**Hand-over after the customer visit**

The customer surveys and films stadiums, halls and building sites. They want a remote-controlled helium blimp drone, because a multirotor is loud and drops when its power fails. They build most of their own field kit, so they will rig, mend and refit this one with hand tools. They need twelve a year.

What they need:
- It carries 3 kg of camera on the usual 1/4-20 thread with locating pin (ISO 1222).
- It flies outdoors in dry weather, near sea level, at 5 to 25 °C, on 98% helium.
- It hovers, climbs, sinks, backs up and turns on the spot. It holds its place nose-on in a steady 5 m/s wind.
- It cruises for 20 minutes. Their chargers suit 14.8 V packs; propulsion is rated at 2,660 W in all.
- It is stored inflated in a bay 6 m long, behind a door 4 m wide and 2.6 m high, with the camera off. Deflated, it goes by van, with no rigid piece over 1.2 m.
- Too much gas pressure must relieve itself without power. The pilot must be able to bring the craft down with propulsion dead.
- One pull by hand, 100 N at most, cuts all propulsion.
- The ground crew can take hold of it while it floats 8 m up.
- People handle it near the propellers: a hand that pushes with 40 N from the side must not reach a blade. It must survive 2 g knocks.

Parts and materials should stay under €6,000 a craft.

We are a small workshop for welded film goods and light frames. Our film table is 4 m long, and there is no money for moulds.

---

**Eighteen cubic metres through a low door**

Lift comes first. At 15 °C, 98% helium carries about 1.035 kg per cubic metre. I expect 14.7 kg for the craft with batteries, so with the camera I need 17.7 kg and take 18 m³, which lifts 18.6 kg. At 25 °C that falls to 18.0 kg. The margin is thin, so every gram outside the gas matters.

A round hull is the easy shape to pressurise. Drawn out to 5.95 m, to use the whole bay, it is 2.40 m across and stands 2.53 m high with its gondola. That leaves 70 mm under a door through which people carry it by hand. I flatten it instead: 5.2 m long, 3.0 m wide and 2.2 m high. It then stands 2.32 m and shows less side to a gust. The price is that gas pressure wants to make it round. Two rows of sixteen upright ties, about 0.9 m apart, hold crown and belly together. Each should take about 56 N at 5 mbar (225 N/m × 0.25 m).

The skin is 0.1 mm weldable rubber film. Doubling it would add 36 m² × 0.1 mm, over 4 kg, which is more than the payload. At 5.3 mbar the flattest part of the girth, 2.05 m in radius, sees at most 530 Pa × 2.05 m / 0.1 mm = 11 MPa. I cut forty gores round the girth, so that flat film stays within 5 mm of the curve. A full gore would be up to 6.4 m long and our table is 4 m, so every gore parts amidships under a tape.

An inner air bag with a blower would hold the pressure through changes of temperature, but I have no mass for it. The film's own stretch does the work. I estimate 4.5% of volume at 3 mbar, which covers about 13 K of cooling (0.045 × 290 K). Warming vents gas.

**Pushing in every direction without fins**

Fins need airspeed, and this craft must turn while it hovers. Separate lift and drive motors would split the 2,660 W, so that half the power idles in any one manoeuvre. Four tilting thrusters put all of it where it is wanted: 14.8 V × 45 A × 4 = 2,664 W. Each swings 90° up and down from straight ahead and runs either way. Left against right gives yaw, front against rear gives pitch.

A 330 mm propeller needs 306 W of ideal power for 27 N, or 46% of its motor's input, so I count on 27 N each and 108 N in all. That takes 45 A a thruster, which the looms stand only for seconds; at a lasting 30 A it is 27 N × (30 / 45)^(2/3) = 21 N each, or 82 N in all. Against 5 m/s, with a drag coefficient of 0.2 on 5.2 m² of frontal area, the hull asks for about 16 N.

The thrusters must stand clear of the hull, and film takes no bending. The rear thrusters put 27 N × 0.41 m = 11 N m on their roots. A bare stub would peel off, so three struts brace each outrigger to pads on the skin. If the root acts as a hinge, the rear stay sees about 59 N, the highest load in any strut. Spars and struts are bought carbon tubes. The ribs are printed in ASA, which stands sunlight and needs no mould.

**Turning the head while its wires pass through**

A servo carrying the motor directly would take thrust on its own small output bearing. I put the servo inboard and run a hollow aluminium shaft in two 6801 bearings, 157 mm apart. The outer one sees 27 × 219.5 / 157 = 38 N, against a static capacity of about 1 kN. The shaft bends at 27 N × 62.5 mm over 127 mm³, or 13 MPa. A sliding-disc coupling keeps misalignment off the servo.

The motor's axis crosses the tilt axis, so thrust makes no tilt torque. Even if the head's estimated 0.5 kg sat in the propeller disc, 49 mm out, it would need 0.24 N m. The hobby servo gives 1.0 N m rated and 2.9 N m peak, at a price still to be set against the €6,000. There is no brake; the powered servo holds the angle. Since the head turns only 180°, the three motor leads need no slip rings: they turn with the shaft, and a slack bow beside the bearing tube takes up the half turn.

The guard is a rolled aluminium band, 24 × 1.52 mm, on three carbon spokes. It clears the blade tips by 12.5 mm.

**What hangs below, and how it comes down**

The gondola hangs on eight cords from patches under the ties, so its weight reaches the crown. With 1.7 kg of gondola, 2.5 kg of batteries and the camera, each cord takes 7.2 × 9.8 / 8 / sin 17° = 30 N; the patches are rated at 500 N. Floor, deck and doors are routed phenolic laminate, and the wall is an ASA strip formed hot. Routing and printing suit twelve craft a year, since neither needs a mould.

Two 14.8 V, 12 Ah packs each feed one end of the craft, through a copper bar and a slow 30 A fuse for each thruster. The looms carry 30 A continuously, so a 40 A fuse would let one overheat against the film. Even the 30 A fuse passes 40 A for minutes; the controller therefore allows a thruster more than 30 A for only 5 s in a minute. Both supplies pass through loops held in one red grip, so one pull stops all four thrusters. A separate small pack runs radio, valve and reel. It too is a 14.8 V pack, of 2.5 Ah: one of 7.4 V would need a charger setting of its own, and a charger left at 14.8 V could set it on fire. Its own circuit balances the cells, so it charges through plus and minus alone, at 2 A behind a 3 A fuse. The safety valve's lid opens outward against a 1.7 N spring on a 64 mm rim, so gas lifts it at 5.3 mbar with no power; a small servo lifts it on command. A reel in the gondola's stern lowers a 10 m weighted line to the crew.

Power leads run under the hull in welded tabs to keyed plugs in the outrigger roots. Each end is tied down, so that a pull never reaches a plug.

**Building and mending**

We weld the envelope with its ties and patches, fit the valve and air-test it. Each outrigger is built on its bearing tube: ribs, spars, coupling, servo, root fairing, then the head. The gondola is wired and tested with the propellers off. After filling, the pads go on, the outriggers are laced, the gondola is hung and the packs slide in from the side. An outrigger peels off its hook-and-loop patch once three pad screws, four lacings, one releasable cable tie and one plug are undone. Its speed controller lifts out of an open slot once its ties are cut and its leads are off.

**Check against the brief**

- Payload 3 kg: to be tested. At 25 °C the estimate leaves 0.3 kg, less than the 1.1 kg of copper that a continuous 45 A a thruster adds. If prints, looms and cords bring the craft to 15.5 kg, and that copper to 16.6 kg, it is 1.6 kg too heavy there, and the thrusters must carry that with 16 N of their 108 N. The first craft must be weighed before release; any excess has to come off, or the hull must grow by over 1 m³ for each kilogram.
- Camera thread and pin: both are fitted. I estimate that the screw stands 4.6 mm out of the gripped pad, where ISO 1222 allows 4.5 ± 0.2 mm; that leaves 0.1 mm for scatter in the thickness of plate and pad, so it must be measured on the first plate and the screw's length corrected to suit.
- 5 to 25 °C: missed on one fill. Between 2 and 5.3 mbar the film's stretch covers about 14 K (0.015 per mbar × 3.3 mbar × 290 K), so over the full 20 K the crew must top up or lose gas. A stiffer valve spring, opening at 2 + 20 / (0.015 × 290) = 6.6 mbar, would just span it if the film stretches as estimated; film, seams, ties and the valve's servo must first be tested at that pressure. The servo must also be a stronger one, since holding the lid open against that spring takes about (2.1 + 1.0) N × 50 mm = 0.155 N m, over its rated 0.13 N m.
- Hover, reverse and turning on the spot: provided for, to be tested in flight. The 5 m/s wind: to be tested; 16 N is an estimate.
- Cruise of 20 minutes: to be tested. At an assumed 10 A a thruster, 80% of 24 Ah lasts 29 minutes.
- 14.8 V and 2,660 W: missed, since the craft gives that power only as a short peak of 45 A a thruster. The looms and their fuses allow 30 A continuously, or 1,776 W in all. For the full rating, everything from pack to motor must carry 45 A a thruster continuously, with each fuse within its loom's rating; the looms' 20 m of core must grow from 4 to 10 mm², and their tabs and plugs with them, since 6 mm² carries only about 1.3 times as much as 4 mm², or 39 A. That adds 20 m × 6 mm² × 8.96 g/cm³ = 1.1 kg of copper, 0.8 kg more than the spare lift at 25 °C, which the thrusters must carry with 8 N. The motor leads fill the tilt shaft's bore and can't grow, so they must be tested at a lasting 45 A. All three packs are 14.8 V, which suits the chargers.
- Bay and door: met, at 5.24 m long over the tail valve, 3.45 m wide over the guard clips and 2.32 m high. With the camera off, about 4 kg of shot in two keel pockets holds it down at 15 °C; filled at 5 °C, the hull lifts 19.3 kg and needs over 4.6 kg of shot. The thicker looms will take 1.1 kg off both figures.
- Rigid pieces: met. A rear outrigger with its stay left on spans about 0.94 m.
- Relief without power: the spring gives 5.3 mbar; to be tested on the first hull. Descent with propulsion dead: to be tested.
- One-pull stop: one grip cuts all four; the pull is to be tested against 100 N.
- Taking hold at 8 m: the 10 m line reaches the crew, in up to two minutes; holding the craft by it in wind is to be tested.
- Guard at 40 N: to be tested; I estimate contact at about 56 N.
- 2 g knocks: each cord's patch then sees 60 N of its 500 N. The whole craft is to be tested.
- Cost: not costed. Prints instead of moulds, hobby motors and servos, and bought tubes serve it, but the whole parts list must be priced before release.
- Rigging, mending and refitting with hand tools: screws, ties and plugs need nothing more; a field repair for torn film and for a broken glued spar has yet to be worked out.
- Quieter than a multirotor: not shown; the noise of the four propellers must be measured in cruise.

Two weak spots follow from leaving out the air bag. About 10 K of warming in the sun vents gas. The hull's pressure alone holds the outriggers out, so a sensor warns under 2 mbar and the controller then limits thrust. The gore patterns still need a trial hull to set their stretch. There is no landing gear, so a crew must always receive the craft.

Open points, which the model that follows doesn't yet show:

- Supply for a continuous 45 A: holds up release.
- Valve spring and its stronger servo: can wait for the trial hull.

design.py (build123d, millimetres) builds the pieces and their assembly, and ends with product, the parts list, where each made piece names the folder of its shop programs. Its other words: bodies: what moves as one, the first standing still; joins: how the copies of a body hold; joints: a tree, each at 0 in the pose drawn; lifted: off the floor for this move; stops: copies that meet at the end of a range; couples: gears, screws, belts and cables; followers: pushed along until they touch; springs: their two ends; cables: drawn only; order: each copy with the way it comes from, and how far; show: about six seconds of the product at work; yearly: how many are made in a year; spec: the ratings, loads, sizes and flows of such a product; drives: what moves each axis; tools: tool points with their payload; balances: it walks, flies, swims or balances. Part 1 of 4:

FILE: design.py
"""Blimp drone a finless helium hull with four tilting thrusters. The nose is toward -y, port toward +x."""

import functools
import math
from collections import namedtuple

from build123d import *


# ---- Envelope
HULL_A, HULL_B, HULL_C = 2600, 1500, 1100  # half length, half width, half height
FILM = 0.1
# Filled to 3 mbar the film (Poisson's ratio 0.45) holds 4.5% more than when slack: 0.8 m3, which is 14 K of cooling or 400 m of descent; 10 K of warming lifts the safety valve.
# There is no ballonet, so a sensor in the tail watches the pressure, and the controller acts on it (see the rails and leads).
GORES = 40  # eleven flat patterns, each also laid face down; so many lie on the ellipsoid without stretch, and they part amidships to suit the cutting table
QUARTER = GORES // 4
SEAM_LAP, TIP_LAP = 10, 4  # every second gore laps over both neighbours, amidships and at its tip; the laps are drawn before the weld presses them down
SEAM_TAPE, GIRTH_TAPE = 16, 20  # over the equator and the crown line; over the seam amidships
CAP_SCALE, CAP_AT, CAP_LAP = 0.06, 2594, 10  # where the girth has shrunk to this, the gores lap under flat caps
SPANS = 14  # pairs of arcs along a gore
TIE_GORE, TIE_ACROSS = 8, 190  # two rows of upright ties, 900 apart, keep the section flat (225 N a metre each at 5 mbar) and lead the gondola's weight to the crown
TIE_PITCH, TIE_COUNT, TIE_D = 250, 8, 1.2
LACING_FOOT, LACING_WEB, LACING_THICK, LACING_EYE, LACING_HOLE = 24, 22, 0.2, 14, 4
PATCH, DOUBLER, DOUBLER_D = 3, 0.5, 100  # hook-and-loop under bases and gondola; doublers welded to the skin under all that pulls on it
ROOT_CURVE, PAD_CURVE, LOAD_CURVE, MOORING_CURVE = 2730, 3000, 6000, 2750  # radius of the skin under them
ROOT_DOUBLER, ROOT_EYES, ROOT_EYE = (300, 124), ((-137, 0), (0, 55), (137, 0), (0, -55)), (4, 6)  # an eye: its radius and width
LOAD_AT, LOAD_EYE = (300, 550), (7, 12)  # two rows of patches for the gondola's cords, under the ties
MOORING_AT, MOORING, MOORING_EYE = 1900, (260, 110), (14, 25)
POCKET_AT, POCKET, POCKET_HEM, POCKET_BEND, CLOTH, CLOSURE = 900, (90, 150, 30), 15, 2, 0.3, 1.5  # each shuts in 2.6 kg of bagged lead shot; the empty craft needs 4 kg
POCKET_DOUBLER, POCKET_CURVE = (220, 200, 40), 5260  # pocket, closure and straps are sewn on it before it is welded to the skin
STRAP, STRAP_AT, STRAP_FOOT, BUCKLE = (25, 1.2), 40, (66, 104), (40, 30, 8)  # two buckled straps carry the shot, 13 N at each box-stitched foot in a 2 g bump; the closure only shuts the flap
NAV_AT, NAV, NAV_CURVE = -560, (42, 14), 5800  # on the keel, where the power leads make under 1 uT at 90 A a pack; its antenna looks up through film and gas
LOOM_D, LEAD_D, TAB_THICK, TAB_PLAY = 6, 4, 0.5, 0.2
LOOM_TAB, LEAD_TAB = (20, 50), (16, 26)  # welded feet, along the cable and across it, each with a wrap that opens
LOOM_TRACK, LOOM_END = (1, 0.98, 0.89, 0.72, 0.52, 0.31, 0.12, 0), 60  # a tab on each gore: how much of the way from the outrigger to amidships is left there
KEEL_TABS, NAV_TABS = (420, 760, 1100, 1430, 1750, 2040, 2290, 2470, 2560), (-330, -460)

# ---- Outrigger: x aft, y up, z outboard along the tilt axis, from the motor's axis
Station = namedtuple("Station", "aft out holes")  # holes: the shoe's lightening holes (x, z, diameter)
FRONT = Station(-1728, 1540, ((12, -368, 44), (62, -356, 36), (104, -346, 20)))
REAR = Station(1665, 1525, ((16, -347, 22), (62, -358, 36), (110, -372, 38)))
TILT = 90  # each way from thrust forward
ROOT_RIB, SERVO_RIB, STRUT_RIB, TIP_RIB = -320, -274, -203, -82
THIN_RIB, THICK_RIB, RIB_RIM = 8, 12, 5
NOSE, TAIL_R = -23, 5
TIP_HALF, TIP_CROWN, TIP_TAIL = 20, 15, 63  # the section at the tip rib
HALF_TAPER, CROWN_SWEEP, TAIL_SWEEP = 0.05, 0.1, 0.4  # and its growth toward the root
SPAR_D, TAIL_SPAR_D, SPAR_LONG, TAIL_SPAR_LONG, SPAR_SINK, SPAR_BOSS = 5, 8, 260, 260, 2, 5
GLUE, SLIP, SEAM_GAP = 0.15, 0.1, 0.1  # bond line in printed seats; play of what is bonded in a machined one; the weld that closes a strip
RED_CAP, RED_ROUND = 16, 3  # the main spars cross it in open grooves
SHOE_WALL, SHOE_END, ROOT_MID = 2, 3, 66
SHOE_SCREWS = ((20, 19), (20, -19), (112, 0))
SADDLE, SHOE_TURN, SHOE_TIE = (10, 5), 25, 21  # each end of a loom is tied on a saddle; in the shoe it is a bar behind the plug
BASE, BASE_STRETCH, BASE_MARGIN, EAR_R, EAR_HOLE = 2, 1.12, 2, 10, 4
EARS = ((-116, 0), (0, 39), (116, 0), (0, -39))
PEGS, PEG_D, BASE_WINDOW, DRIVER_SLOT = (-92, 94), 4, (130, 30), (-51, 50, 12)  # a driver reaches the shoe's screws through window and slot
SHOE_VENT, ROOT_VENT, ROOT_WINDOW = (16, 46, 22), (90, 4, 18), (134, 20, 12)  # air for the servo and the controller
SERVO_BAYS, STRUT_BAYS, TIP_BAYS = ((86, 124),), ((21, 43), (82, 98)), ((23, 48),)  # a rib's windows: from, to
TAIL_BOSS, SPACER_D, SPAR_LEAD = (18, 13), 8.5, 0.6
PILOT, CLEAR = 2.3, 3.2  # for 2.9 thread-forming screws
SMALL_PILOT, SMALL_CLEAR = 1.8, 2.4  # for 2.2
TAP_DRILLS = {3: 2.5, 4: 3.3, 6: 5}

# ---- Struts
STRUT_D, STRUT_LEAN, STRUT_EYE, STAY_EYE = 5, 32, (30, 36), 80
PAD_UP, STAY_AFT = 236, 412  # the rear struts are cut so that their pads, too, lie on the skin
END_D, END_TONGUE, END_BACK, END_NECK, END_FLOOR, END_LONG, END_HOLE = 8, 3, 4.5, 9, 12, 26, 3.1
LUG, LUG_R = 10, 5
PAD_D, PAD_BASE, PAD_EYE, PAD_WEB, PAD_WEBS = 54, 2, 13, 2.5, 4
PAD_RING, PAD_RING_HIGH, PAD_BOSS, PAD_BOSS_HIGH = 42, 7, 26, 5
M3_INSERT = (4, 6)  # hole and length, where a screw is undone at each rigging

# ---- Tilt drive, inside the tube and the ribs
TUBE_D, TUBE_SEAT, TUBE_BORE, TUBE_FROM, TUBE_TO = 25, 23.5, 19, -222, -60  # strut rib and tip rib stop on the seats' shoulders
BEARING_BORE, BEARING_D, BEARING_W, BEARING_LAND = 12, 21, 5, 14.5  # 6801
HOUSING_FIT, SHAFT_FIT = 20.98, 12.01  # N7 and m5
SHAFT_D, SHAFT_BORE, SHAFT_SLIP, SHAFT_FROM, SHAFT_TO = 14, 8.5, 11.97, -234, -42
LINER_D, LINER_BORE, LINER_OUT, PHASE_D, GROMMET = SHAFT_BORE - SLIP, 8, 1, 3.5, 1  # three silicone leads make a bundle of 7.6
Servo = namedtuple("Servo", "long wide axis below above tabs tab holes hole")
SERVO = Servo(40, 20, 10, 30, 8, 54, 3, ((-14, 5), (-14, -5), (34, 5), (34, -5)), 3.4)  # standard servo, holes 48 x 10
MICRO = Servo(23, 12, 6, 22, 7, 32, 2, ((-8.5, 0), (19.5, 0)), SMALL_CLEAR)  # micro servo, holes 28 apart
SPLINE_D, SPLINE_ROOT, SPLINE_TEETH, SPLINE_PLAY, SPLINE_FOOT, SPLINE_LONG = 5.9, 5.4, 25, 0.04, 11, 4  # 25T servo spline
SERVO_AT = SERVO_RIB - THIN_RIB / 2
COUPLING_D, DOG_WIDE, DOG_HIGH, DOG_PLAY, DOG_FLOAT = 20, 6, 4, 0.06, 0.5  # an Oldham coupling: it takes 1 mm of offset and 1 mm of end float off the servo
SERVO_HUB_AT, SERVO_HUB, SERVO_HUB_ROOM, DISC_THICK = SERVO_AT + SPLINE_FOOT, 4.5, 8, 11
DISC_AT = SERVO_HUB_AT + SERVO_HUB + DOG_FLOAT
COUPLING_AT = DISC_AT + DISC_THICK + DOG_FLOAT
COUPLING_LONG = TUBE_FROM - COUPLING_AT
WIRE_SLOT = (10.5, 10)  # the centre of its round end, its width
# Coupling and motor bracket are slit clamp hubs. An M3 pinch screw at 2.5 kN holds about 6 N m, twice the servo's peak.
CLAMP_R, CLAMP_SLIT, COUPLING_COLLAR, PINCH_AT, PINCH_SEAT, PINCH_ROOM, PINCH_LONG = 13, 1.6, 11, 9, 5, 6.2, 12
COUPLING_SCREW, BRACKET_SCREW = -228.5, -51  # the plane of each hub's two screws
SET_SCREW, SET_LONG, SET_DOG, KEY_SLOT = 3, 8, (2, 1.5), (3, 2.05)  # the set screw's dog point stands in a slot through the shaft's wall: it clocks the hub, and bears the peak alone at 160 MPa
SHAFT_OUT, CIRCLIP, CIRCLIP_GROOVE, CIRCLIP_LUG = 3, (15, 11.5, 1), 1.1, (3.3, 1.7)  # the shaft stands out of the bracket, and a circlip DIN 471 12 x 1 keeps the head on
BRACKET_TO = SHAFT_TO - SHAFT_OUT
ESC, ESC_AT, SHELF, TIES, TIE_W = (32, 12, 70), (62, 0, -250), 2, (-256, -228), 4  # in line with the loom's socket, so that its leads run straight
GUSSETS, GUSSET, ESC_PLAY, ESC_FLARE = (48, 76), (2.5, 11), 0.4, 2
Connector = namedtuple("Connector", "wide thick socket plug pins")  # lengths with solder cups and their covers
XT90, QS8, PHASE_PLUG = Connector(22, 11, 26, 20, 5.5), Connector(30, 16, 26, 26, 7), Connector(21, 9, 0, 20, 7)
ROOT_SOCKET, COLLAR, COLLAR_WALL = ESC_AT[0], 8, 2

# ---- Head: z forward along the motor's axis, x outboard
MOTOR_D, MOTOR_BACK, MOTOR_FRONT = 35, -24, 18
MOTOR_HOLES = [(r * math.cos(math.radians(a)), r * math.sin(math.radians(a))) for r, a in ((12.5, 45), (9.5, 135), (12.5, 225), (9.5, 315))]  # M3 on a 19 x 25 cross
BRACKET_HALF, BRACKET_BLOCK, BRACKET_PLATE, BRACKET_DISC, BRACKET_FILLET, CIRCLIP_HOLE = CLAMP_R, 12, 5, 16, 6, 10
BRACKET_HOLES, BRACKET_HOLE = ((16, 5.5), (16, -5.5)), 7  # lightening
PROP_D, PROP_PITCH, PROP_AT, PROP_HUB, PROP_THICK = 330, 102, 49, 18, 8
BLADE = ((7, 11, 5), (25, 19, 4.5), (50, 27, 3.6), (80, 29, 3), (112, 25, 2.4), (140, 18, 1.8), (157, 11, 1.3), (PROP_D / 2, 4, 1))  # radius, chord, thickness
STUD_D, STUD_LONG = 6, 10
SPINNER = ((8.5, 0), (8.5, 9), (2.5, 22), (2.5, 27))  # radius, height
SPINNER_DRILL, SPINNER_TAP, TOMMY_AT, TOMMY_D = 14, 12, 18.5, 3
RING_R, RING_WIDE, RING_AT = 179, 24, 37  # the guard's outside, and its aft edge
RING_THICK = 1.52
RING_BREAK = 0.3  # hands meet the guard, so its four edges are chamfered
SPOKES, SPOKE_D, SPOKE_FROM, SPOKE_TO = (0, 120, 240), 6, (20, -31), (172, 29)
HUB_D, HUB_REACH, HUB_THICK, HUB_ARM, HUB_SOCKET = 36, 24, 11, 13, 20
HUB_SCREWS, HEAD_ROOM = ((0, 12), (0, -12)), 6.2  # the guard has screws of its own; the motor's pass through it and bear on the bracket
CLIP_W, CLIP_JAW, CLIP_SOCKET, CLIP_SCREWS = 11, 6.6, 15, (6, 18)

# ---- Gondola, from the middle of its underside
TUB_W, TUB_L, TUB_H, TUB_CORNER, TUB_WALL, TUB_FLOOR = 208, 336, 83, 34, 1.5, 3
TUB_INSIDE = TUB_W / 2 - TUB_WALL - GLUE
DECK, CORD_EAR, CORD_TAB, CORD_FILLET, CORD_HOLE = 2, (110, 123), 12, 2, 4
DECK_WINDOWS, DECK_WINDOW, FLOOR_WINDOWS, FLOOR_WINDOW = (-50, 0, 50), (90, 34), (-44, 44), (72, 22)
CUSHION, CUSHION_OUT, CUSHION_IN, CUSHION_HOLE, BELLY_OUT = 6, 6, 22, 9, 20  # a foam frame overhangs the wall and sinks the screws' heads by 3.8; the belly's doubler reaches beyond it
POST_FLATS, POST_TAP, POST_AT, POST_SLEEVE = 7, 10, 43, 11  # the panels' sleeves key the hexagon posts against turning
POSTS = [(side * (TUB_INSIDE - POST_SLEEVE / 2), y) for y in (-POST_AT, POST_AT) for side in (-1, 1)]
PANEL, PANEL_FROM, PANEL_RIB, PANEL_COLLAR = 4, 30, 2, 3.5  # the sockets sit in two panels between the posts, and pass freely through the wall
LOOM_Z, POWER_Z, SOCKET_ROWS = 49, 60, {1: (9, 27), -1: (29, 10)}  # by side: y of the looms' sockets, and of the packs' (port) or the arming sockets (starboard)
LOOM_ARM, LOOM_FOOT, LOOM_SCREWS, LOOM_TIE = (50, 8), 4, (11, 21), 44  # under each loom's plug an arm, screwed through the wall to the panel, takes the loom's pull: reach and depth
GRIP_DEEP, GRIP_WALL, GRIP_RING, GRIP_HOLE = 12, 2.5, 34, 22
CRADLE_WALL, CRADLE_PLAY, CRADLE_HIGH, CRADLE_BOSS = 1.6, 1, 24, 7
TAPE, TAPE_WIDE, TAPE_AT = 1.5, 15, 9  # foam tape in the cradles takes up the packs' scatter
M4_CLEAR, TERMINAL_D = 4.4, 12
INSERT_HOLE, INSERT_LONG, INSERT_FLANGE = 6, 8, (9, 1)  # bars and lugs are clamped on the brass flange
PACK, PACK_AT, PACK_LEAD = (184, 43, 71), (2, 80), 10  # each main pack slides out to port, through a door with two thumb screws
JAMB, DOOR, DOOR_TOP, DOOR_PLAY, DOOR_SCREW, DOOR_SLOT = (10, 8.5), 3, 77, 0.5, 30, (9, 48)
JAMB_AT = TUB_INSIDE - JAMB[0] / 2, (PACK[1] + JAMB[1]) / 2 + CRADLE_PLAY
THUMB_SCREW = (12, 2.5, 6, 5, 8)  # DIN 464 M3: head and its height, collar and its height, length
SMALL_PACK, SMALL_PACK_AT = (47, 25, 69), (-50, 120, 5)
FOAM = (40, 22, 10)
FOAM_AT = [(x, y) for y in (-PACK_AT[1], PACK_AT[1]) for x in (-62, 62)] + [SMALL_PACK_AT[:2]]
BAR, BAR_Z, BAR_HOLE, PLUS_BAR, PLUS_AT, MINUS_BAR = 1.9, 13, 5.5, (30, 30), 30, (140, 14)
FUSE_PITCH, FUSE_TAB, FUSE_AT, FEED_AT = 30, 0.8, (23, 38), 21  # MIDI fuse, M5 at 30 centres
MINUS_LUGS = [(50, -90), (-50, -90), (63, 90), (-37, 90), (24, -90), (37, 90)]  # place and turn: four looms, two packs
BARRIER, BARRIER_AT = (34, 1.5, 20), 11  # between each plus bar and the minus bar
LUG_REACH, LUG_HIGH = 10, 14
SENSE_FUSE = (16, 5, 5)
SENSE_AT = [(-36, side * (PACK_AT[1] - PACK[1] / 2 - CRADLE_PLAY - CRADLE_WALL - SENSE_FUSE[1] / 2), 22) for side in (-1, 1)]
CHARGE_FUSE = SMALL_PACK_AT[0], SMALL_PACK_AT[1] + (SMALL_PACK[1] + SENSE_FUSE[1]) / 2 + CRADLE_PLAY + CRADLE_WALL, 22  # in the charge socket's plus lead
SWITCH_AT, SWITCH, SWITCH_DEEP, SWITCH_HOLE = (12, 58), (19, 12.7), 17.1, (19.2, 12.9)  # in the bow
VENTS, VENT, VENT_Z = {1: (-33, -26, -19, 0, 19, 26, 33), -1: range(-18, 19, 6)}, (3, 18), 18
SOUND_SLOTS = [(x, 34) for x in range(34, 65, 6)]  # in the bow, before the buzzer
Round = namedtuple("Round", "thread long flange pins")  # round panel sockets with sunk contacts; no plug fits another's socket
KEEL_ROUND, NAV_ROUND, CHARGE_ROUND = Round(8, 9, 11, 6), Round(8, 9, 11, 4), Round(12, 11, 16, 3)
ROUND_PLAY, ROUND_FLANGE, ROUND_CONTACT, ROUND_PLUG = 0.3, 3, (1, 5), (10, 22)
KEEL_HOLE, NAV_HOLE = (16, 68), (45, 58)  # in the stern the tail's lead is to port and the charger's to starboard; in the bow the navigation module's
BOARD, BOARD_CORNER, BOARD_AT, BOARD_HOLES = (124, 54, 1.6), 3, (14, -134, 13), [(x, y) for x in (-57, 29, 57) for y in (-22, 22)]
RECEIVER, RECEIVER_AT = (44, 14, 26), (-76, -112, 16)
DAMPER_D, DAMPER, DAMPERS, DAMPER_PAD = 15, 20, [(x, y) for x in (-60, 60) for y in (-30, 30)], 5
PAYLOAD, PAYLOAD_WAIST, PAYLOAD_NOTCH = (138, 78, 4), 48, 90
CAMERA_PAD, LANYARD_AT, LANYARD_HOLE = (80, 44, 1.5), (60, 78), 4  # two slack wires catch the plate if a damper tears, and take the camera's tether
TRIPOD_D, TRIPOD_PITCH, TRIPOD_CLEAR, TRIPOD_OUT = 6.35, 1.27, 6.6, 4.3  # 1/4-20; with the pad squeezed it stands out 4.6, within the 4.5 +-0.2 of ISO 1222
TRIPOD_KNOB, TRIPOD_COLLAR, TRIPOD_CLIP, CLIP_ROOM = (32, 8), (12, 5), (9, 4, 0.7), 12
PIN_AT, PIN, PIN_BODY = 14, (5, 4), (7, 8)  # the sprung pin of a video camera's foot, which keeps it from turning (ISO 1222)
TRIPOD_LONG = PAYLOAD[2] + CAMERA_PAD[2] + TRIPOD_OUT
REEL_AT, REEL_FOOT, REEL_SCREWS = (40, 135, 28), 9, ((-16, 19), (-16, -19))
SPOOL_D, SPOOL_CORE, SPOOL_LONG, SPOOL_FLANGE, SPOOL_BORE, KNOT_HOLE, LINE_D = 40, 24, 16, 2, 9, (14, 1.5), 0.8
WEIGHT_D, WEIGHT_LONG, WEIGHT_AT, EYELET = 14, 20, -28, (7, 2, 1)
HOME_MAGNET, HOME_SWITCH, HOME_ASIDE = (8, 2, 3), (14, 4, 3), 11  # the reed points at the line, so that the magnet's field runs along it: 2 mT shut it with the magnet 10 under the floor, and the reel stops at 5
GONDOLA_Z = DAMPER + TRIPOD_LONG
HULL_Z = GONDOLA_Z + TUB_H + DECK + CUSHION + PATCH + HULL_C

# ---- Valves in the tail cap, z aft
# The lid lies outside and opens outward: the servo lifts it on command, and without power the gas lifts it against the spring.
VALVE_AT, VALVE_HOLE, FILL_AT, FILL_HOLE = -28, 70, 46, 27
SEAT_D, SEAT_BORE, SEAT_THICK, SEAT_RIB, GUIDE_D, GUIDE_HIGH, GUIDE_PLAY = 83, 60, 3, 3.5, 12, 12, 0.25
RIM_D, RIM_WIDE, RIM_HIGH = 64, 0.75, 1.5  # three beads wide, and so narrow that the spring sinks it a quarter into a foam of the softest grade, at 11 kPa
SEAT_CIRCLE, SEAT_SCREWS, SEAT_EAR = 43, 6, 4
FLANGE_HIGH, FLANGE_BORE, FLANGE_PILOT, SKIRT_LONG = 9, 66, 7.2, 17
GASKET_D, GASKET_BORE, GROOVE_DEEP, GROOVE_PLAY = 78, 71, 2, 0.6
STEM_D, STEM_STOP, STEM_HEAD, STEM_FOOT, STEM_TAP, LIFT = 6, 7.6, 11, 3, 7, 8
LID_D, LID_THICK, LID_AT, SEAL_D, SEAL_BORE, SEAL_THICK, WASHER = 70, 2, 14.2, 69, 59, 3, 0.5
SPRING_D, SPRING_WIRE, SPRING_COILS, SPRING_FREE, SPRING_FITTED = 10, 0.6, 13, 38, 22
BUTTON_D, BUTTON_THICK, BUTTON_HIGH = 18, 2, 17
ARM_LONG, ARM_R, ARM_BESIDE, ARM_ABOVE, ARM_FREE, ARM_SWING = 50, 2.5, 5, 5, 1, 10  # shut, the horn stands free under the button, and leaves the lid its whole lift
ARM_AT = LID_AT + LID_THICK + BUTTON_HIGH - BUTTON_THICK - ARM_FREE - ARM_R
VALVE_WALL, VALVE_FOOT = (18, 6, 40), (36, 16)
TAP_AT, TAP_HOLE, TAP_FLANGE, NIPPLE, HOSE_D = (36, -40), 3, (16, 1), (3, 1.5, 8), 4  # the pressure tapping, clear of the valve's draught; a hose nipple's diameter, bore and length
SENSOR, SENSOR_TABS, SENSOR_SCREWS = (12, 16, 8), (28, 1.5), (-11, 11)
SENSOR_AT, SENSOR_TURN, SENSOR_EAR = 51, 60, 6  # on an ear of the seat, between two of its screws

X, Y, Z = Vector(1, 0, 0), Vector(0, 1, 0), Vector(0, 0, 1)
UP = (Align.CENTER, Align.CENTER, Align.MIN)
DOWN = (Align.CENTER, Align.CENTER, Align.MAX)
CUT = Mode.SUBTRACT


# ======== Geometry of the hull

def seam(k):
    """The corner of the midship section between gores k - 1 and k. Gore 0 lies on the port equator."""
    angle, grow = 2 * math.pi * (k - 0.5) / GORES, 1 / math.cos(math.pi / GORES)
    return Vector(HULL_B * math.cos(angle), 0, HULL_C * math.sin(angle)) * grow


def gore_section(k):
    """Gore k amidships: its normal, its distance from the axis, and where its two edges lie across it."""
    across = (seam(k + 1) - seam(k)).normalized()
    normal = Y.cross(across)
    return normal, seam(k).dot(normal), seam(k).dot(across), seam(k + 1).dot(across)


def girth(aft):
    return math.sqrt(1 - (aft / HULL_A) ** 2)


def meridian(depth):
    """The quarter ellipse along a gore, from amidships to the cap, as tangent arcs: (radius, degrees)."""
    steps = [math.acos(CAP_SCALE) * (1 - (1 - i / SPANS) ** 1.25) for i in range(SPANS + 1)]
    knots = [(Vector(HULL_A * math.sin(t), depth * math.cos(t)), Vector(HULL_A * math.cos(t), -depth * math.sin(t)).normalized()) for t in steps[:-1]]
    knots.append((Vector(CAP_AT, depth * CAP_SCALE), -Y))
    return [(radius, -turn) for a, b in zip(knots, knots[1:]) for radius, turn, _ in biarc(*a, *b)]


def biarc(start, heading, end, arrival):
    """Two tangent arcs between two points and headings: radius, degrees to the left and end of each."""
    chord, both, bend = end - start, heading + arrival, 2 * (1 - heading.dot(arrival))
    leg = (math.sqrt(chord.dot(both) ** 2 + bend * chord.dot(chord)) - chord.dot(both)) / bend
    middle = (chord - both * leg) / (2 * leg)
    turns = math.asin(heading.cross(middle).Z), math.asin(middle.cross(arrival).Z)
    return [(leg / math.tan(abs(turn) / 2), math.degrees(turn), point) for turn, point in zip(turns, (start + (heading + middle) * leg, end))]


def skin(station, aft, up):
    """The point of the skin, and its normal, in an outrigger's coordinates."""
    along = station.aft + aft
    normal, depth, *_ = gore_section(round(math.asin(up / (HULL_C * girth(along))) * GORES / (2 * math.pi)))
    out = (depth * girth(along) - normal.Z * up) / normal.X
    return Vector(aft, up, out - station.out), Vector(depth * along / (HULL_A ** 2 * girth(along)), normal.Z, normal.X).normalized()


def belly(x, aft):
    """A plane on the keel gore: z out of the skin, x aft."""
    normal = Vector(0, HULL_C * aft / (HULL_A ** 2 * girth(aft)), -1).normalized()
    return Plane((x, aft, HULL_Z - HULL_C * girth(aft)), x_dir=normal.cross(-X), z_dir=normal)


def gore_edges(k):
    """How far gore k lies under the outside, and each edge across it: its place on the hull's axis, and amidships."""
    *_, left, right = gore_section(k)
    return (FILM, (0, left), (0, right)) if k % 2 else (0, (-TIP_LAP, left - SEAM_LAP), (TIP_LAP, right + SEAM_LAP))


def gore_plane(k):
    return Plane((0, 0, 0), x_dir=Y, z_dir=gore_section(k)[0])


def on_gore(k, aft):
    """A plane on the middle line of gore k: z out of the skin, x aft."""
    _, depth, left, right = gore_section(k)
    normal = Vector(depth * aft / (HULL_A ** 2 * girth(aft)), 0, 1).normalized()
    point = Vector(aft, (left + right) / 2 * girth(aft), depth * girth(aft) - gore_edges(k)[0])
    return Plane(Pos(0, 0, HULL_Z) * gore_plane(k).location * facing(point, normal).location)


def under_ties(aft, under=0):
    """A plane on the line of the ties, in the coordinates of their gore: z out of the skin."""
    depth = gore_section(TIE_GORE)[1]
    normal = Vector(depth * aft / (HULL_A ** 2 * girth(aft)), 0, 1).normalized()
    return facing(Vector(aft, 0, depth * girth(aft)), normal).offset(-under)


def facing(point, normal):
    """A plane on the skin whose x runs aft."""
    return Plane(point, x_dir=X - normal * normal.X, z_dir=normal)


def root_plane(station):
    """The skin under the middle of an outrigger's base."""
    normal = skin(station, ROOT_MID, 0)[1]
    return facing(*skin(station, ROOT_MID - (PATCH + BASE) * normal.X, 0))


# ======== Geometry of an outrigger

def section(z):
    """Half thickness, place of the crown and place of the tail spar at z."""
    inboard = TIP_RIB - z
    return TIP_HALF + HALF_TAPER * inboard, TIP_CROWN + CROWN_SWEEP * inboard, TIP_TAIL + TAIL_SWEEP * inboard


def spar_points(z):
    """Nose, top, bottom and tail spar at z."""
    half, crown, tail = section(z)
    return [Vector(NOSE - SPAR_SINK, 0, z), Vector(crown, half - SPAR_SINK, z), Vector(crown, SPAR_SINK - half, z), Vector(tail, 0, z)]


def spar_planes(z):
    return [Plane(a, z_dir=b - a) for a, b in zip(spar_points(z), spar_points(z + 1))]


def nose_spar_length(station):
    base = root_plane(station).offset(PATCH + BASE)
    foot = base.origin.Z + (NOSE - SPAR_SINK - base.origin.X) * base.x_dir.Z / base.x_dir.X
    return math.floor(TUBE_TO - RED_ROUND - foot - 2)


Strut = namedtuple("Strut", "eye pin pad foot way length")  # eye and pin on the rib; the skin under its pad; the eye there


def rib_eyes():
    """Eye and pin direction of the upper strut, the lower strut and the stay."""
    lean = math.radians(STRUT_LEAN)
    pair = [(Vector(STRUT_EYE[0], side * STRUT_EYE[1], STRUT_RIB), Vector(math.cos(lean), side * math.sin(lean), 0)) for side in (1, -1)]
    return pair + [(Vector(STAY_EYE, 0, TIP_RIB), Y)]


@functools.cache
def struts(station):
    found = []
    for (eye, pin), up in zip(rib_eyes(), (PAD_UP, -PAD_UP, 0)):
        aft = 0 if up else STAY_AFT
        for _ in range(8):  # a strut swings square to its pin: slide the pad along the skin until it does
            point, normal = skin(station, aft, up)
            foot = point + normal * (DOUBLER + PAD_EYE)
            aft -= (foot - eye).dot(pin) / pin.X if up else 0
        way = (eye - foot).normalized()
        pad = Plane(point, x_dir=way - normal * way.dot(normal), z_dir=normal)
        found.append(Strut(eye, pin, pad, foot, way, math.floor((eye - foot).length - 2 * END_FLOOR)))
    return found


def spoke_plane():
    start, end = (Vector(r, 0, z) for r, z in (SPOKE_FROM, SPOKE_TO))
    return Plane(start, x_dir=Y, z_dir=end - start)


SPOKE_LONG = math.floor(math.dist(SPOKE_FROM, SPOKE_TO))


# ======== Sketches

def aerofoil(z, inset=0):
    half, crown, tail = section(z)
    half, tip = half - inset, max(TAIL_R - inset, 1)
    tail -= 3 * max(inset + 1 - TAIL_R, 0)
    with BuildSketch() as outline:
        with BuildLine():
            EllipticalCenterArc((crown, 0), crown - NOSE - inset, half, start_angle=90, arc_size=180)
            for side in (-1, 1):
                flank = TangentArc((crown, side * half), (tail, side * tip), tangent=(1, 0))
            TangentArc((tail, tip), (tail, -tip), tangent=flank % 1)
        make_face()
    return outline.sketch


def rib_outline(z):
    """The aerofoil with a boss round each spar."""
    *small, tail = spar_points(z)
    with BuildSketch() as outline:
        add(aerofoil(z))
        with Locations(*[(p.X, p.Y) for p in small]):
            Circle(SPAR_BOSS)
        with Locations((tail.X, 0)):
            SlotOverall(*TAIL_BOSS)
    return outline.sketch


def lightening(z, bays):
    """A rib's windows. One that lies between the main spars stops at their bosses."""
    spar = spar_points(z)[1]
    with BuildSketch() as windows:
        for start, end in bays:
            with Locations(((start + end) / 2, 0)):
                Rectangle(end - start, 2 * (spar.Y - SPAR_BOSS) if start < spar.X < end else 100)
        add(aerofoil(z, RIB_RIM), mode=Mode.INTERSECT)
        fillet(windows.vertices(), 2)
    return windows.sketch


def spar_holes(z, face, count=4):
    """The spars' seats through a piece whose origin lies at z, led in from its inboard face."""
    with BuildPart() as holes:
        for plane, d in zip(spar_planes(z + face)[:count], (SPAR_D, SPAR_D, SPAR_D, TAIL_SPAR_D)):
            r, slant = d / 2 + GLUE, math.tan(math.radians(plane.z_dir.get_angle(Z)))
            with Locations(Pos(0, 0, -z) * plane.location):
                Cylinder(r, 160 if slant < 0.01 else 50)
                with Locations((0, 0, SPAR_LEAD)):
                    Cone(r + 2 * SPAR_LEAD, r, 2 * SPAR_LEAD, align=DOWN)
    return holes.part


def spline_points(play=0):
    radii = (SPLINE_D + play) / 2, (SPLINE_ROOT + play) / 2
    return [(radii[i % 2] * math.cos(math.pi * i / SPLINE_TEETH), radii[i % 2] * math.sin(math.pi * i / SPLINE_TEETH)) for i in range(2 * SPLINE_TEETH)]


def half_section(points):
    """A turned piece's section, (radius, z), ready to revolve about z."""
    with BuildSketch(Plane.XZ) as outline:
        with BuildLine():
            Polyline(*points, close=True)
        make_face()
    return outline.sketch


def base_outline():
    half, crown, tail = section(ROOT_RIB)
    nose, crown, tail = ((x - ROOT_MID) * BASE_STRETCH for x in (NOSE, crown, tail))
    half += BASE_MARGIN
    with BuildSketch() as outline:
        with BuildLine():
            for side in (1, -1):
                TangentArc((crown, side * half), (tail + 8, side * 6), tangent=(1, 0))
                ThreePointArc((crown, side * half), (nose + 28, side * half * 0.8), (nose - 10, side * 5))
            Line((tail + 8, 6), (tail + 8, -6))
            Line((nose - 10, 5), (nose - 10, -5))
        make_face()
        with Locations(*EARS):
            Circle(EAR_R)
        fillet([v for v in outline.vertices() if any(abs(math.dist((v.X, v.Y), ear) - EAR_R) < 0.01 and abs(v.Y - ear[1]) > 0.01 for ear in EARS)], 3)
    return outline.sketch


def base_window():
    with BuildSketch() as window:
        SlotOverall(*BASE_WINDOW)
        with Locations((DRIVER_SLOT[0], 0)):
            SlotOverall(*DRIVER_SLOT[1:], rotation=90)
    return window.sketch


SEAT_HOLES = PolarLocations(SEAT_CIRCLE, SEAT_SCREWS, start_angle=180 / SEAT_SCREWS).locations


def seat_outline():
    with BuildSketch() as outline:
        Circle(SEAT_D / 2)
        with Locations(*SEAT_HOLES):
            Circle(SEAT_EAR)
        fillet([v for v in outline.vertices() if abs(Vector(v).length - SEAT_D / 2) < 0.01 and min((Vector(v) - hole.position).length for hole in SEAT_HOLES) < 2 * SEAT_EAR], SEAT_EAR / 2)
    return outline.sketch


def tub_outline(inset=0):
    return RectangleRounded(TUB_W - 2 * inset, TUB_L - 2 * inset, TUB_CORNER - inset, mode=Mode.PRIVATE)


def plug_outline(play=0, kind=XT90):
    """A connector's housing, keyed by two cut corners."""
    with BuildSketch() as outline:
        Rectangle(kind.wide + 2 * play, kind.thick + 2 * play)
        chamfer(outline.vertices().group_by(Axis.X)[-1], 3)
    return outline.sketch


# ======== Envelope

def skin_band(depth, under, thick, lap=0):
    """The section of a layer along a gore, from amidships to the cap."""
    with BuildSketch(Plane.XZ) as band:
        with BuildLine():
            tips = []
            for level in (under, under + thick):
                point, heading = Vector(0, depth - level), X
                for radius, turn in meridian(depth):
                    arc = JernArc(point, heading, radius - level, -turn)
                    point, heading = arc @ 1, arc % 1
                tips.append(Line(point, point + heading * lap) @ 1 if lap else point)
            Line(*tips)
            Line((0, depth - under), (0, depth - under - thick))
        make_face()
    return band.sketch


def make_gore(k):
    """x along the hull from amidships, z out from the hull's axis."""
    depth, (under, *edges) = gore_section(k)[1], gore_edges(k)
    with BuildPart() as gore:
        extrude(skin_band(depth, under, FILM, CAP_LAP), amount=HULL_B / 2, both=True)
        for side, (tip, middle) in zip((1, -1), edges):
            split(bisect_by=Plane((0, tip, 0), z_dir=Vector(0, depth, tip - middle) * side))
    return gore.part


def make_seam_tape(k):
    with BuildPart() as tape:
        extrude(skin_band(gore_section(k)[1], -FILM, FILM), amount=SEAM_TAPE / 2, both=True)
        split(bisect_by=Plane.YZ.offset(GIRTH_TAPE / 2))
    return tape.part


def make_girth_tape():
    """It climbs over each lap."""
    corners = []
    for k in range(GORES):
        (_, depth, left, right), reach = gore_section(k), -2 * SEAM_LAP if k % 2 else SEAM_LAP
        corners += [gore_plane(k).from_local_coords((0, across, depth - gore_edges(k)[0])) for across in (left - reach, right + reach)]
    with BuildPart() as tape:
        with BuildSketch(Plane.XZ):
            girdle = Polygon(*[(p.X, p.Z) for p in corners], align=None, mode=Mode.PRIVATE)
            offset(girdle, FILM, kind=Kind.INTERSECTION)
            add(girdle, mode=CUT)
        extrude(amount=GIRTH_TAPE / 2, both=True)
    return tape.part


TIE_STATIONS = [TIE_PITCH * (i + 0.5) for i in range(TIE_COUNT)]


def make_lacing_strip():
    """A T-section: its foot is welded inside a gore, and its web has an eyelet for each tie."""
    depth = gore_section(TIE_GORE)[1]
    with BuildPart() as strip:
        extrude(skin_band(depth, FILM, LACING_THICK), amount=LACING_FOOT / 2, both=True)
        extrude(skin_band(depth, FILM + LACING_THICK / 2, LACING_WEB), amount=LACING_THICK, both=True)
        split(bisect_by=Plane.YZ.offset(TIE_STATIONS[0] - TIE_PITCH / 4))
        split(bisect_by=Plane.YZ.offset(TIE_STATIONS[-1] + TIE_PITCH / 4), keep=Keep.BOTTOM)
        with Locations(*[under_ties(aft, LACING_EYE).origin for aft in TIE_STATIONS]):
            Cylinder(LACING_HOLE / 2, 2, rotation=(90, 0, 0), mode=CUT)
    return strip.part


CAP = HULL_B * CAP_SCALE, HULL_C * CAP_SCALE
TAIL_HOLES = ((VALVE_AT, 0), VALVE_HOLE), ((FILL_AT, 0), FILL_HOLE), (TAP_AT, TAP_HOLE)


def cap_arcs():
    """The cap's oval as tangent arcs: radius, degrees and end of each."""
    knots = [(Vector(CAP[0] * math.cos(t), CAP[1] * math.sin(t)), Vector(-CAP[0] * math.sin(t), CAP[1] * math.cos(t)).normalized()) for t in (math.pi * i / 4 for i in range(9))]
    return [arc for a, b in zip(knots, knots[1:]) for arc in biarc(*a, *b)]


def make_cap(holes=()):
    with BuildPart() as cap:
        with BuildSketch():
            with BuildLine():
                arcs = cap_arcs()
                for (*_, start), (radius, _, end) in zip(arcs[-1:] + arcs, arcs):
                    RadiusArc(start, end, -radius)
            make_face()
            for place, d in holes:
                with Locations(place):
                    Circle(d / 2, mode=CUT)
        extrude(amount=FILM)
    return cap.part


def make_nose_cap():
    return make_cap()


def make_nose_tape():
    """The ends of the equator's and the crown's tapes, which cross on the nose, as one piece"""
    with BuildPart() as tape:
        with BuildSketch():
            Rectangle(2 * CAP[0], SEAM_TAPE)
            Rectangle(SEAM_TAPE, 2 * CAP[1])
        extrude(amount=FILM)
    return tape.part


def make_tail_cap():
    return make_cap(TAIL_HOLES)


def pocket_section(wide, flap=0):
    """The middle line of the pocket's cloth, from hem to hem. A flap's hem lies on the closure."""
    half, top = wide / 2, POCKET[2] - CLOTH / 2
    return [(-half - POCKET_HEM, CLOTH / 2), (-half, CLOTH / 2), (-half, top), (half, top), (half, CLOTH / 2 + flap), (half + POCKET_HEM, CLOTH / 2 + flap)]


def make_trim_pocket():
    """A box of coated cloth. Three hems are sewn on the doubler; the fourth wall, toward +x, is the flap."""
    with BuildPart() as pocket:
        for plane, wide, across, flap in ((Plane.XZ, *POCKET[:2], CLOSURE), (Plane.YZ, POCKET[1], POCKET[0], 0)):
            with BuildSketch(plane):
                with BuildLine():
                    FilletPolyline(*pocket_section(wide, flap), radius=POCKET_BEND)
                trace(line_width=CLOTH)
            extrude(amount=across / 2 - 2 * POCKET_BEND, both=True)
    return pocket.part


def make_pocket_closure():
    with BuildPart() as closure:
        with Locations(((POCKET[0] + POCKET_HEM + POCKET_BEND) / 2, 0, CLOSURE)):
            Box(POCKET_HEM - POCKET_BEND, POCKET[1] - 4 * POCKET_BEND, CLOSURE, align=DOWN)
    return closure.part


def make_pocket_strap():
    """Webbing from the doubler over the pocket and its flap to the doubler again, with the buckle in the middle."""
    wide, thick = STRAP
    half = [(POCKET[0] / 2, POCKET[2] + thick / 2), *[(x, thick / 2) for x in STRAP_FOOT]]
    with BuildPart() as strap:
        with BuildSketch(Plane.XZ):
            with BuildLine():
                FilletPolyline(*[(-x, z) for x, z in half[::-1]], *half, radius=POCKET_BEND + thick)
            trace(line_width=thick)
        extrude(amount=wide / 2, both=True)
        with BuildSketch(Plane.XY.offset(POCKET[2])):
            RectangleRounded(*BUCKLE[:2], 5)
        extrude(amount=BUCKLE[2])
    return strap.part


def tab_eye(d):
    """How high a cable's middle lies in its tab."""
    return TAB_THICK + TAB_PLAY + d / 2


def make_tab(foot, d):
    """The cable runs along x."""
    with BuildPart() as tab:
        with BuildSketch():
            RectangleRounded(*foot, 4)
        extrude(amount=TAB_THICK)
        with BuildSketch(Plane.YZ), Locations((0, tab_eye(d))):
            Circle(tab_eye(d) - TAB_THICK / 5)
            Circle(d / 2 + TAB_PLAY, mode=CUT)
        extrude(amount=foot[0] / 4, both=True)
    return tab.part


def below_skin(radius, level=0):
    """What lies under a skin that curves along x, or under a layer on it."""
    with BuildPart() as below:
        with BuildSketch(Plane.XZ):
            with BuildLine():
                drop = radius - math.sqrt(radius ** 2 - 200 ** 2) - level
                ThreePointArc((-200, -drop), (0, level), (200, -drop))
                Polyline((200, -drop), (200, -20), (-200, -20), (-200, -drop))
            make_face()
        extrude(amount=130, both=True)
    return below.part


def make_patch(outline, thick, radius):
    """A patch as it sits: flat above, following the skin along x below."""
    with BuildPart() as patch:
        extrude(Pos(0, 0, thick) * outline, amount=-thick - 5)
        add(below_skin(radius), mode=CUT)
    return patch.part


def make_eye_patch(outline, radius, eye=None, places=(), face=None):
    """A doubler that follows the skin, with loops of webbing that open along their x, a face of hook-and-loop, or both."""
    with BuildPart() as patch:
        extrude(Pos(0, 0, DOUBLER) * outline, amount=-10)
        add(below_skin(radius, DOUBLER), mode=Mode.INTERSECT)
        for place in places:
            with BuildSketch(Plane(place * Plane.YZ.location)), Locations((0, -place.position.X ** 2 / (2 * radius))):
                Circle(eye[0])
                Circle(eye[0] - 1, mode=CUT)
            extrude(amount=eye[1] / 2, both=True)
        if face:
            extrude(Pos(0, 0, PATCH) * face, amount=-10)
        add(below_skin(radius), mode=CUT)
    return patch.part


def make_root_patch():
    with BuildSketch() as face:
        add(base_outline())
        add(base_window(), mode=CUT)
        with Locations(*EARS):
            Circle(EAR_HOLE, mode=CUT)
    return make_eye_patch(SlotOverall(*ROOT_DOUBLER), ROOT_CURVE, ROOT_EYE, [Pos(x, y) * Rot(0, 0, 90 if y else 0) for x, y in ROOT_EYES], face.sketch)


def make_pad_patch():
    return make_patch(Circle(DOUBLER_D / 2), DOUBLER, PAD_CURVE)


def make_load_patch():
    return make_eye_patch(Circle(DOUBLER_D / 2), LOAD_CURVE, LOAD_EYE, [Rot(0, 0, 90)])


def make_mooring_loop():
    return make_eye_patch(SlotOverall(*MOORING), MOORING_CURVE, MOORING_EYE, [Rot(0, 0, 90)])


def make_belly_patch():
    """It lies between the film and all of the gondola's top."""
    doubler, face = (tub_outline(-out).rotate(Axis.Z, 90) for out in (BELLY_OUT, CUSHION_OUT))
    return make_eye_patch(doubler, HULL_A ** 2 / HULL_C, face=face)


def make_pocket_patch():
    return make_patch(RectangleRounded(*POCKET_DOUBLER), DOUBLER, POCKET_CURVE)


def make_module_patch():
    return make_eye_patch(Circle(DOUBLER_D / 2), NAV_CURVE, face=Circle(NAV[0] / 2))


# ======== Outrigger

def make_base_plate():
    with BuildPart() as plate:
        extrude(base_outline(), amount=BASE)
        with Locations(*EARS):
            Hole(EAR_HOLE / 2)
        with Locations(*[(x, 0) for x in PEGS]):
            Hole(PEG_D / 2 + 0.2)
        extrude(base_window(), amount=BASE, mode=CUT)
    return plate.part


SHOE_AT = ROOT_RIB - THIN_RIB / 2
SHOE_SADDLE = -XT90.plug - SHOE_TURN - LOOM_D / 2


def make_shoe(station):
    """The hollow root fairing, cut on the slant of the skin. Its origin is on the face that meets the root rib."""
    base = Plane(Pos(0, 0, -SHOE_AT) * root_plane(station).offset(PATCH + BASE).location)
    with BuildPart() as shoe:
        extrude(aerofoil(ROOT_RIB), amount=-160)
        with BuildSketch(Plane.XY.offset(-SHOE_END)):
            add(aerofoil(ROOT_RIB, SHOE_WALL))
            with Locations((ROOT_MID + sum(PEGS) / 2 / BASE_STRETCH, 0)):  # solid nose and tail carry the pegs
                Rectangle((PEGS[1] - PEGS[0]) / BASE_STRETCH - 10, 100, mode=Mode.INTERSECT)
        extrude(amount=-160, mode=CUT)
        split(bisect_by=base)
        with Locations(base), Locations(*[(x, 0, 1) for x in PEGS]):
            Cylinder(PEG_D / 2, BASE + 0.6, align=DOWN)
        with BuildSketch(Plane.XZ):
            for x, z, d in station.holes:
                with Locations((x, z - SHOE_AT)):
                    Circle(d / 2)
        extrude(amount=50, both=True, mode=CUT)
        with BuildSketch(Plane.XY.offset(SHOE_SADDLE)):
            with Locations((ROOT_SOCKET, 0)):
                Rectangle(SADDLE[0], 100)
            add(aerofoil(ROOT_RIB, SHOE_WALL / 4), mode=Mode.INTERSECT)
        extrude(amount=-SADDLE[1])
        with Locations((NOSE - SPAR_SINK, 0)):
            Cylinder(SPAR_D / 2 + 0.2, 160, align=DOWN, mode=CUT)
        with BuildSketch():
            with Locations((ROOT_SOCKET, 0)):
                add(plug_outline(0.5))
            with Locations((SHOE_VENT[0], 0)):
                SlotOverall(*SHOE_VENT[1:])
            with Locations(ROOT_VENT[:2]):
                Circle(ROOT_VENT[2] / 2)
            with Locations(*SHOE_SCREWS):
                Circle(CLEAR / 2)
        extrude(amount=-SHOE_END, mode=CUT)
    return shoe.part


def make_front_shoe():
    return make_shoe(FRONT)


def make_rear_shoe():
    return make_shoe(REAR)


def spacers(reach):
    """A sleeve round the nose spar and the controller's shelf stand on a thin rib, and stop on the next one"""
    back = -ESC[1] / 2 - SHELF
    with BuildPart() as stand:
        with Locations((NOSE - SPAR_SINK, 0)):
            Cylinder(SPACER_D / 2, reach, align=UP)
        with Locations((ESC_AT[0], back + SHELF / 2)):
            Box(ESC[0], SHELF, reach, align=UP)
        for x in GUSSETS:
            with BuildSketch(Plane.YZ.offset(x)), Locations((back, 0)):
                Polygon((0, 0), (0, reach), (-2, reach), (-GUSSET[1], 0), align=None)
            extrude(amount=GUSSET[0] / 2, both=True)
    return stand.part

def make_root_rib():
    """Carries the loom's socket. The servo passes through its window."""
    with BuildPart() as rib:
        extrude(rib_outline(ROOT_RIB), amount=THIN_RIB / 2, both=True)
        add(spacers(SERVO_AT - ROOT_RIB))
        extrude(Pos(ROOT_SOCKET, 0) * plug_outline(COLLAR_WALL), amount=THIN_RIB / 2 + COLLAR)
        with BuildSketch():
            with Locations((SERVO.long / 2 - SERVO.axis, 0)):
                RectangleRounded(SERVO.tabs + 1.4, SERVO.wide + 1.4, 3)
            with Locations((ROOT_SOCKET, 0)):
                add(plug_outline(GLUE))
            with Locations(ROOT_VENT[:2]):
                Circle(ROOT_VENT[2] / 2)
            with Locations((ROOT_WINDOW[0], 0)):
                SlotOverall(*ROOT_WINDOW[1:])
            with Locations(*SHOE_SCREWS):
                Circle(PILOT / 2)
        extrude(amount=THIN_RIB + COLLAR, both=True, mode=CUT)
        add(spar_holes(ROOT_RIB, -THIN_RIB / 2), mode=CUT)
    return rib.part


def make_servo_rib():
    """Carries the servo and, on the shelf, the speed controller, which lifts out of an open slot once its ties are cut and its leads are off."""
    half, shelf, mouth = ESC[0] / 2 + ESC_PLAY, ESC[1] / 2, section(SERVO_RIB)[0]
    flank = [(half, -shelf), (half, shelf), (half + ESC_FLARE, mouth)]
    with BuildPart() as rib:
        extrude(rib_outline(SERVO_RIB), amount=THIN_RIB / 2, both=True)
        add(spacers(STRUT_RIB - THICK_RIB / 2 - SERVO_RIB))
        with BuildSketch():
            with Locations((SERVO.long / 2 - SERVO.axis, 0)):
                Rectangle(SERVO.long + 0.8, SERVO.wide + 0.8)
            with Locations(*SERVO.holes):
                Circle(PILOT / 2)
            with Locations((ESC_AT[0], 0)):
                Polygon(*flank, *[(-x, y) for x, y in flank[::-1]], align=None)
            add(lightening(SERVO_RIB, SERVO_BAYS))
        extrude(amount=THIN_RIB, both=True, mode=CUT)
        with Locations(*[(x, -ESC[1] / 2 - SHELF - 1, z - SERVO_RIB) for x in GUSSETS for z in TIES]):  # the cable ties pass here
            Box(GUSSET[0], 2, TIE_W + 1, mode=CUT)
        add(spar_holes(SERVO_RIB, -THIN_RIB / 2), mode=CUT)
    return rib.part


def make_tube_rib(z, eyes, windows, foot):
    """A rib on the bearing tube, with a lug behind each strut's eye."""
    with BuildPart() as rib:
        with BuildSketch():
            add(rib_outline(z))
            for eye, pin in eyes:
                inward = Vector(pin.Y, -pin.X) * math.copysign(1, pin.Y) * (1 if pin.X else -1)
                face = Vector(eye.X, eye.Y) - pin * END_TONGUE / 2
                corners = [face - inward * LUG_R, face + inward * foot, face + inward * foot - pin * LUG, face - inward * LUG_R - pin * LUG]
                Polygon(*(corners if inward.cross(pin).Z < 0 else corners[::-1]), align=None)
            Circle(TUBE_SEAT / 2 + GLUE, mode=CUT)
            add(windows, mode=CUT)
        extrude(amount=THICK_RIB / 2, both=True)
        chamfer([e for e in rib.edges().filter_by(GeomType.CIRCLE) if abs(e.radius - TUBE_SEAT / 2 - GLUE) < 0.01], 0.3)
        for eye, pin in eyes:
            with Locations(Plane((eye.X, eye.Y, 0), z_dir=pin)):
                Cylinder(PILOT / 2, LUG + END_TONGUE, align=DOWN, mode=CUT)
        add(spar_holes(z, -THICK_RIB / 2), mode=CUT)
    return rib.part


def make_strut_rib():
    return make_tube_rib(STRUT_RIB, rib_eyes()[:2], lightening(STRUT_RIB, STRUT_BAYS) + Pos(ESC_AT[0], 0) * plug_outline(0.8, PHASE_PLUG), 14)


def make_tip_rib():
    return make_tube_rib(TIP_RIB, rib_eyes()[2:], lightening(TIP_RIB, TIP_BAYS), 20)


RED_AT = TIP_RIB + THICK_RIB / 2


def make_tip_cap():
    with BuildPart() as cap:
        extrude(aerofoil(TIP_RIB), amount=RED_CAP)
        fillet(cap.edges().group_by(Axis.Z)[-1], RED_ROUND)
        Hole(TUBE_SEAT / 2 + GLUE)
        chamfer([e for e in cap.edges().group_by(Axis.Z)[0].filter_by(GeomType.CIRCLE) if abs(e.radius - TUBE_SEAT / 2 - GLUE) < 0.01], 0.6)
        add(spar_holes(RED_AT, 0, 1), mode=CUT)
        for plane, side in zip(spar_planes(RED_AT)[1:3], (1, -1)):
            with BuildSketch(Plane(plane.origin - Z * RED_AT, x_dir=(Y - plane.z_dir * plane.z_dir.Y) * side, z_dir=plane.z_dir)), Locations((SPAR_D, 0)):
                SlotCenterToCenter(2 * SPAR_D, SPAR_D + 2 * GLUE)
            extrude(amount=2 * RED_CAP, both=True, mode=CUT)
    return cap.part


def make_carbon_tube(d, length):
    with BuildPart() as tube:
        with BuildSketch():
            Circle(d / 2)
            Circle(d / 2 - 1, mode=CUT)
        extrude(amount=length)
    return tube.part


END_BORE, END_CHAMFERS = STRUT_D + SLIP, (1.5, 0.5)


def make_strut_end():
    """The origin is the eye's centre; the pin runs along y."""
    r, (back, mouth) = END_D / 2, END_CHAMFERS
    with BuildPart() as end:
        revolve(half_section([(0, -END_BACK), (r - back, -END_BACK), (r, back - END_BACK), (r, END_LONG - mouth), (r - mouth, END_LONG), (END_BORE / 2, END_LONG), (END_BORE / 2, END_FLOOR), (0, END_FLOOR)]), Axis.Z)
        with Locations(*[(0, side * (END_TONGUE + END_D) / 2, END_NECK) for side in (1, -1)]):
            Box(2 * END_D, END_D, 20, align=DOWN, mode=CUT)
        Cylinder(END_HOLE / 2, END_D, rotation=(90, 0, 0), mode=CUT)
    return end.part


def make_foot_pad():
    with BuildPart() as pad:
        Cylinder(PAD_D / 2, PAD_BASE, align=UP)
        with BuildSketch():
            Circle(PAD_RING / 2)
            Circle(PAD_RING / 2 - PAD_WEB, mode=CUT)
        extrude(amount=PAD_RING_HIGH)
        with BuildSketch():
            Circle(PAD_BOSS / 2)
            with PolarLocations((PAD_BOSS + PAD_RING) / 4 - 1, PAD_WEBS):
                Rectangle((PAD_RING - PAD_BOSS) / 2, PAD_WEB)
        extrude(amount=PAD_BOSS_HIGH)
        with BuildSketch(Plane.XZ.offset(END_TONGUE / 2)):
            with Locations((0, PAD_EYE)):
                Circle(LUG_R)
            Polygon((-LUG_R - 3, 1), (LUG_R + 3, 1), (LUG_R, PAD_EYE), (-LUG_R, PAD_EYE), align=None)
            with Locations((0, PAD_EYE)):
                Circle(M3_INSERT[0] / 2, mode=CUT)
        extrude(amount=LUG)
    return pad.part


# ======== Tilt drive

TUBE_LONG, SHAFT_LONG, LEAD_IN = TUBE_TO - TUBE_FROM, SHAFT_TO - SHAFT_FROM, 0.4


TUBE_ENDS = STRUT_RIB + THICK_RIB / 2 - TUBE_FROM, TUBE_TO - TIP_RIB + THICK_RIB / 2


def tube_end(seat):
    """One end of the tube, (radius, length from the end): the rib's seat outside, the bearing's inside."""
    return [(TUBE_D / 2, seat), (TUBE_SEAT / 2, seat), (TUBE_SEAT / 2, LEAD_IN), (TUBE_SEAT / 2 - LEAD_IN, 0), (HOUSING_FIT / 2 + LEAD_IN, 0), (HOUSING_FIT / 2, LEAD_IN), (HOUSING_FIT / 2, BEARING_W), (TUBE_BORE / 2, BEARING_W)]


def make_bearing_tube():
    with BuildPart() as tube:
        revolve(half_section(tube_end(TUBE_ENDS[0]) + [(r, TUBE_LONG - z) for r, z in tube_end(TUBE_ENDS[1])[::-1]]), Axis.Z)
    return tube.part


def shaft_end(overhang):
    """One end of the shaft, (radius, length from the end): the hub's slip fit, then the bearing's seat."""
    return [(SHAFT_SLIP / 2 - LEAD_IN, 0), (SHAFT_SLIP / 2, LEAD_IN), (SHAFT_SLIP / 2, overhang - 1), (SHAFT_FIT / 2, overhang), (SHAFT_FIT / 2, overhang + BEARING_W), (SHAFT_D / 2, overhang + BEARING_W)]


SHAFT_ENDS = TUBE_FROM - SHAFT_FROM, SHAFT_TO - TUBE_TO
KEY_SLOTS, GROOVE_AT = (COUPLING_SCREW - SHAFT_FROM, BRACKET_SCREW - SHAFT_FROM), BRACKET_TO + SLIP - SHAFT_FROM


def make_tilt_shaft():
    outside = shaft_end(SHAFT_ENDS[0]) + [(r, SHAFT_LONG - z) for r, z in shaft_end(SHAFT_ENDS[1])[::-1]]
    with BuildPart() as shaft:
        revolve(half_section([(SHAFT_BORE / 2, 0), *outside, (SHAFT_BORE / 2, SHAFT_LONG)]), Axis.Z)
        with BuildSketch(Plane.XY.offset(GROOVE_AT)):
            Circle(SHAFT_D / 2)
            Circle(CIRCLIP[1] / 2, mode=CUT)
        extrude(amount=CIRCLIP_GROOVE, mode=CUT)
        with BuildSketch(Plane.XZ), Locations(*[(0, z) for z in KEY_SLOTS]):
            SlotOverall(*KEY_SLOT, rotation=90)
        extrude(amount=-SHAFT_D, mode=CUT)
    return shaft.part


def pinch_notch(side):
    """Room for the pinch screw's head, open to the outside."""
    with BuildSketch() as notch:
        with Locations((side * (PINCH_AT + CLAMP_R / 2), 0)):
            SlotCenterToCenter(CLAMP_R, PINCH_ROOM)
    return notch.sketch


def clamp_cuts(side, z):
    """What makes a hub a clamp: the slit toward side x, the pinch screw's way across it, and the set screw's thread."""
    seat = Plane((0, PINCH_SEAT, z), x_dir=X, z_dir=Y)
    with BuildPart() as cuts:
        with Locations((side * CLAMP_R, 0, z)):
            Box(2 * CLAMP_R, CLAMP_SLIT, 2 * BRACKET_BLOCK)
        extrude(seat * pinch_notch(side), amount=CLAMP_R)
        with Locations(seat), Locations((side * PINCH_AT, 0)):
            Cylinder(CLEAR / 2, PINCH_SEAT, align=DOWN)
            Cylinder(1.5, PINCH_SEAT + CLAMP_R, align=DOWN)
        with Locations(seat.offset(-PINCH_SEAT)):
            Cylinder(SET_SCREW / 2, CLAMP_R, align=UP)
    return cuts.part


def make_servo_hub():
    """On the servo's spline; its dogs lie along x."""
    r, top = COUPLING_D / 2, SERVO_HUB + DOG_HIGH
    with BuildPart() as hub:
        revolve(half_section([(0, 0), (r - LEAD_IN, 0), (r, LEAD_IN), (r, top - LEAD_IN), (r - LEAD_IN, top), (SERVO_HUB_ROOM / 2, top), (SERVO_HUB_ROOM / 2, SPLINE_LONG), (0, SPLINE_LONG)]), Axis.Z)
        with BuildSketch():
            Polygon(*spline_points(SPLINE_PLAY), align=None)
        extrude(amount=SPLINE_LONG, mode=CUT)
        with Locations(*[(0, side * (DOG_WIDE - DOG_PLAY + COUPLING_D) / 2, SERVO_HUB) for side in (1, -1)]):
            Box(2 * COUPLING_D, COUPLING_D, DOG_HIGH, align=UP, mode=CUT)
    return hub.part


def make_coupling_disc():
    with BuildPart() as disc:
        Cylinder(COUPLING_D / 2, DISC_THICK, align=UP)
        chamfer(disc.edges().filter_by(GeomType.CIRCLE), LEAD_IN)
        Box(2 * COUPLING_D, DOG_WIDE, DOG_HIGH, align=UP, mode=CUT)
        with Locations((0, 0, DISC_THICK)):
            Box(DOG_WIDE, 2 * COUPLING_D, DOG_HIGH, align=DOWN, mode=CUT)
    return disc.part


def wire_slot(grow=0):
    """Open toward the dogs, so that the coupling slides on and off past the motor's leads; y lies along the shaft."""
    end, width = WIRE_SLOT
    with BuildSketch() as slot:
        with Locations((0, end - COUPLING_D / 2)):
            SlotCenterToCenter(COUPLING_D, width + 2 * grow, rotation=90)
    return slot.sketch
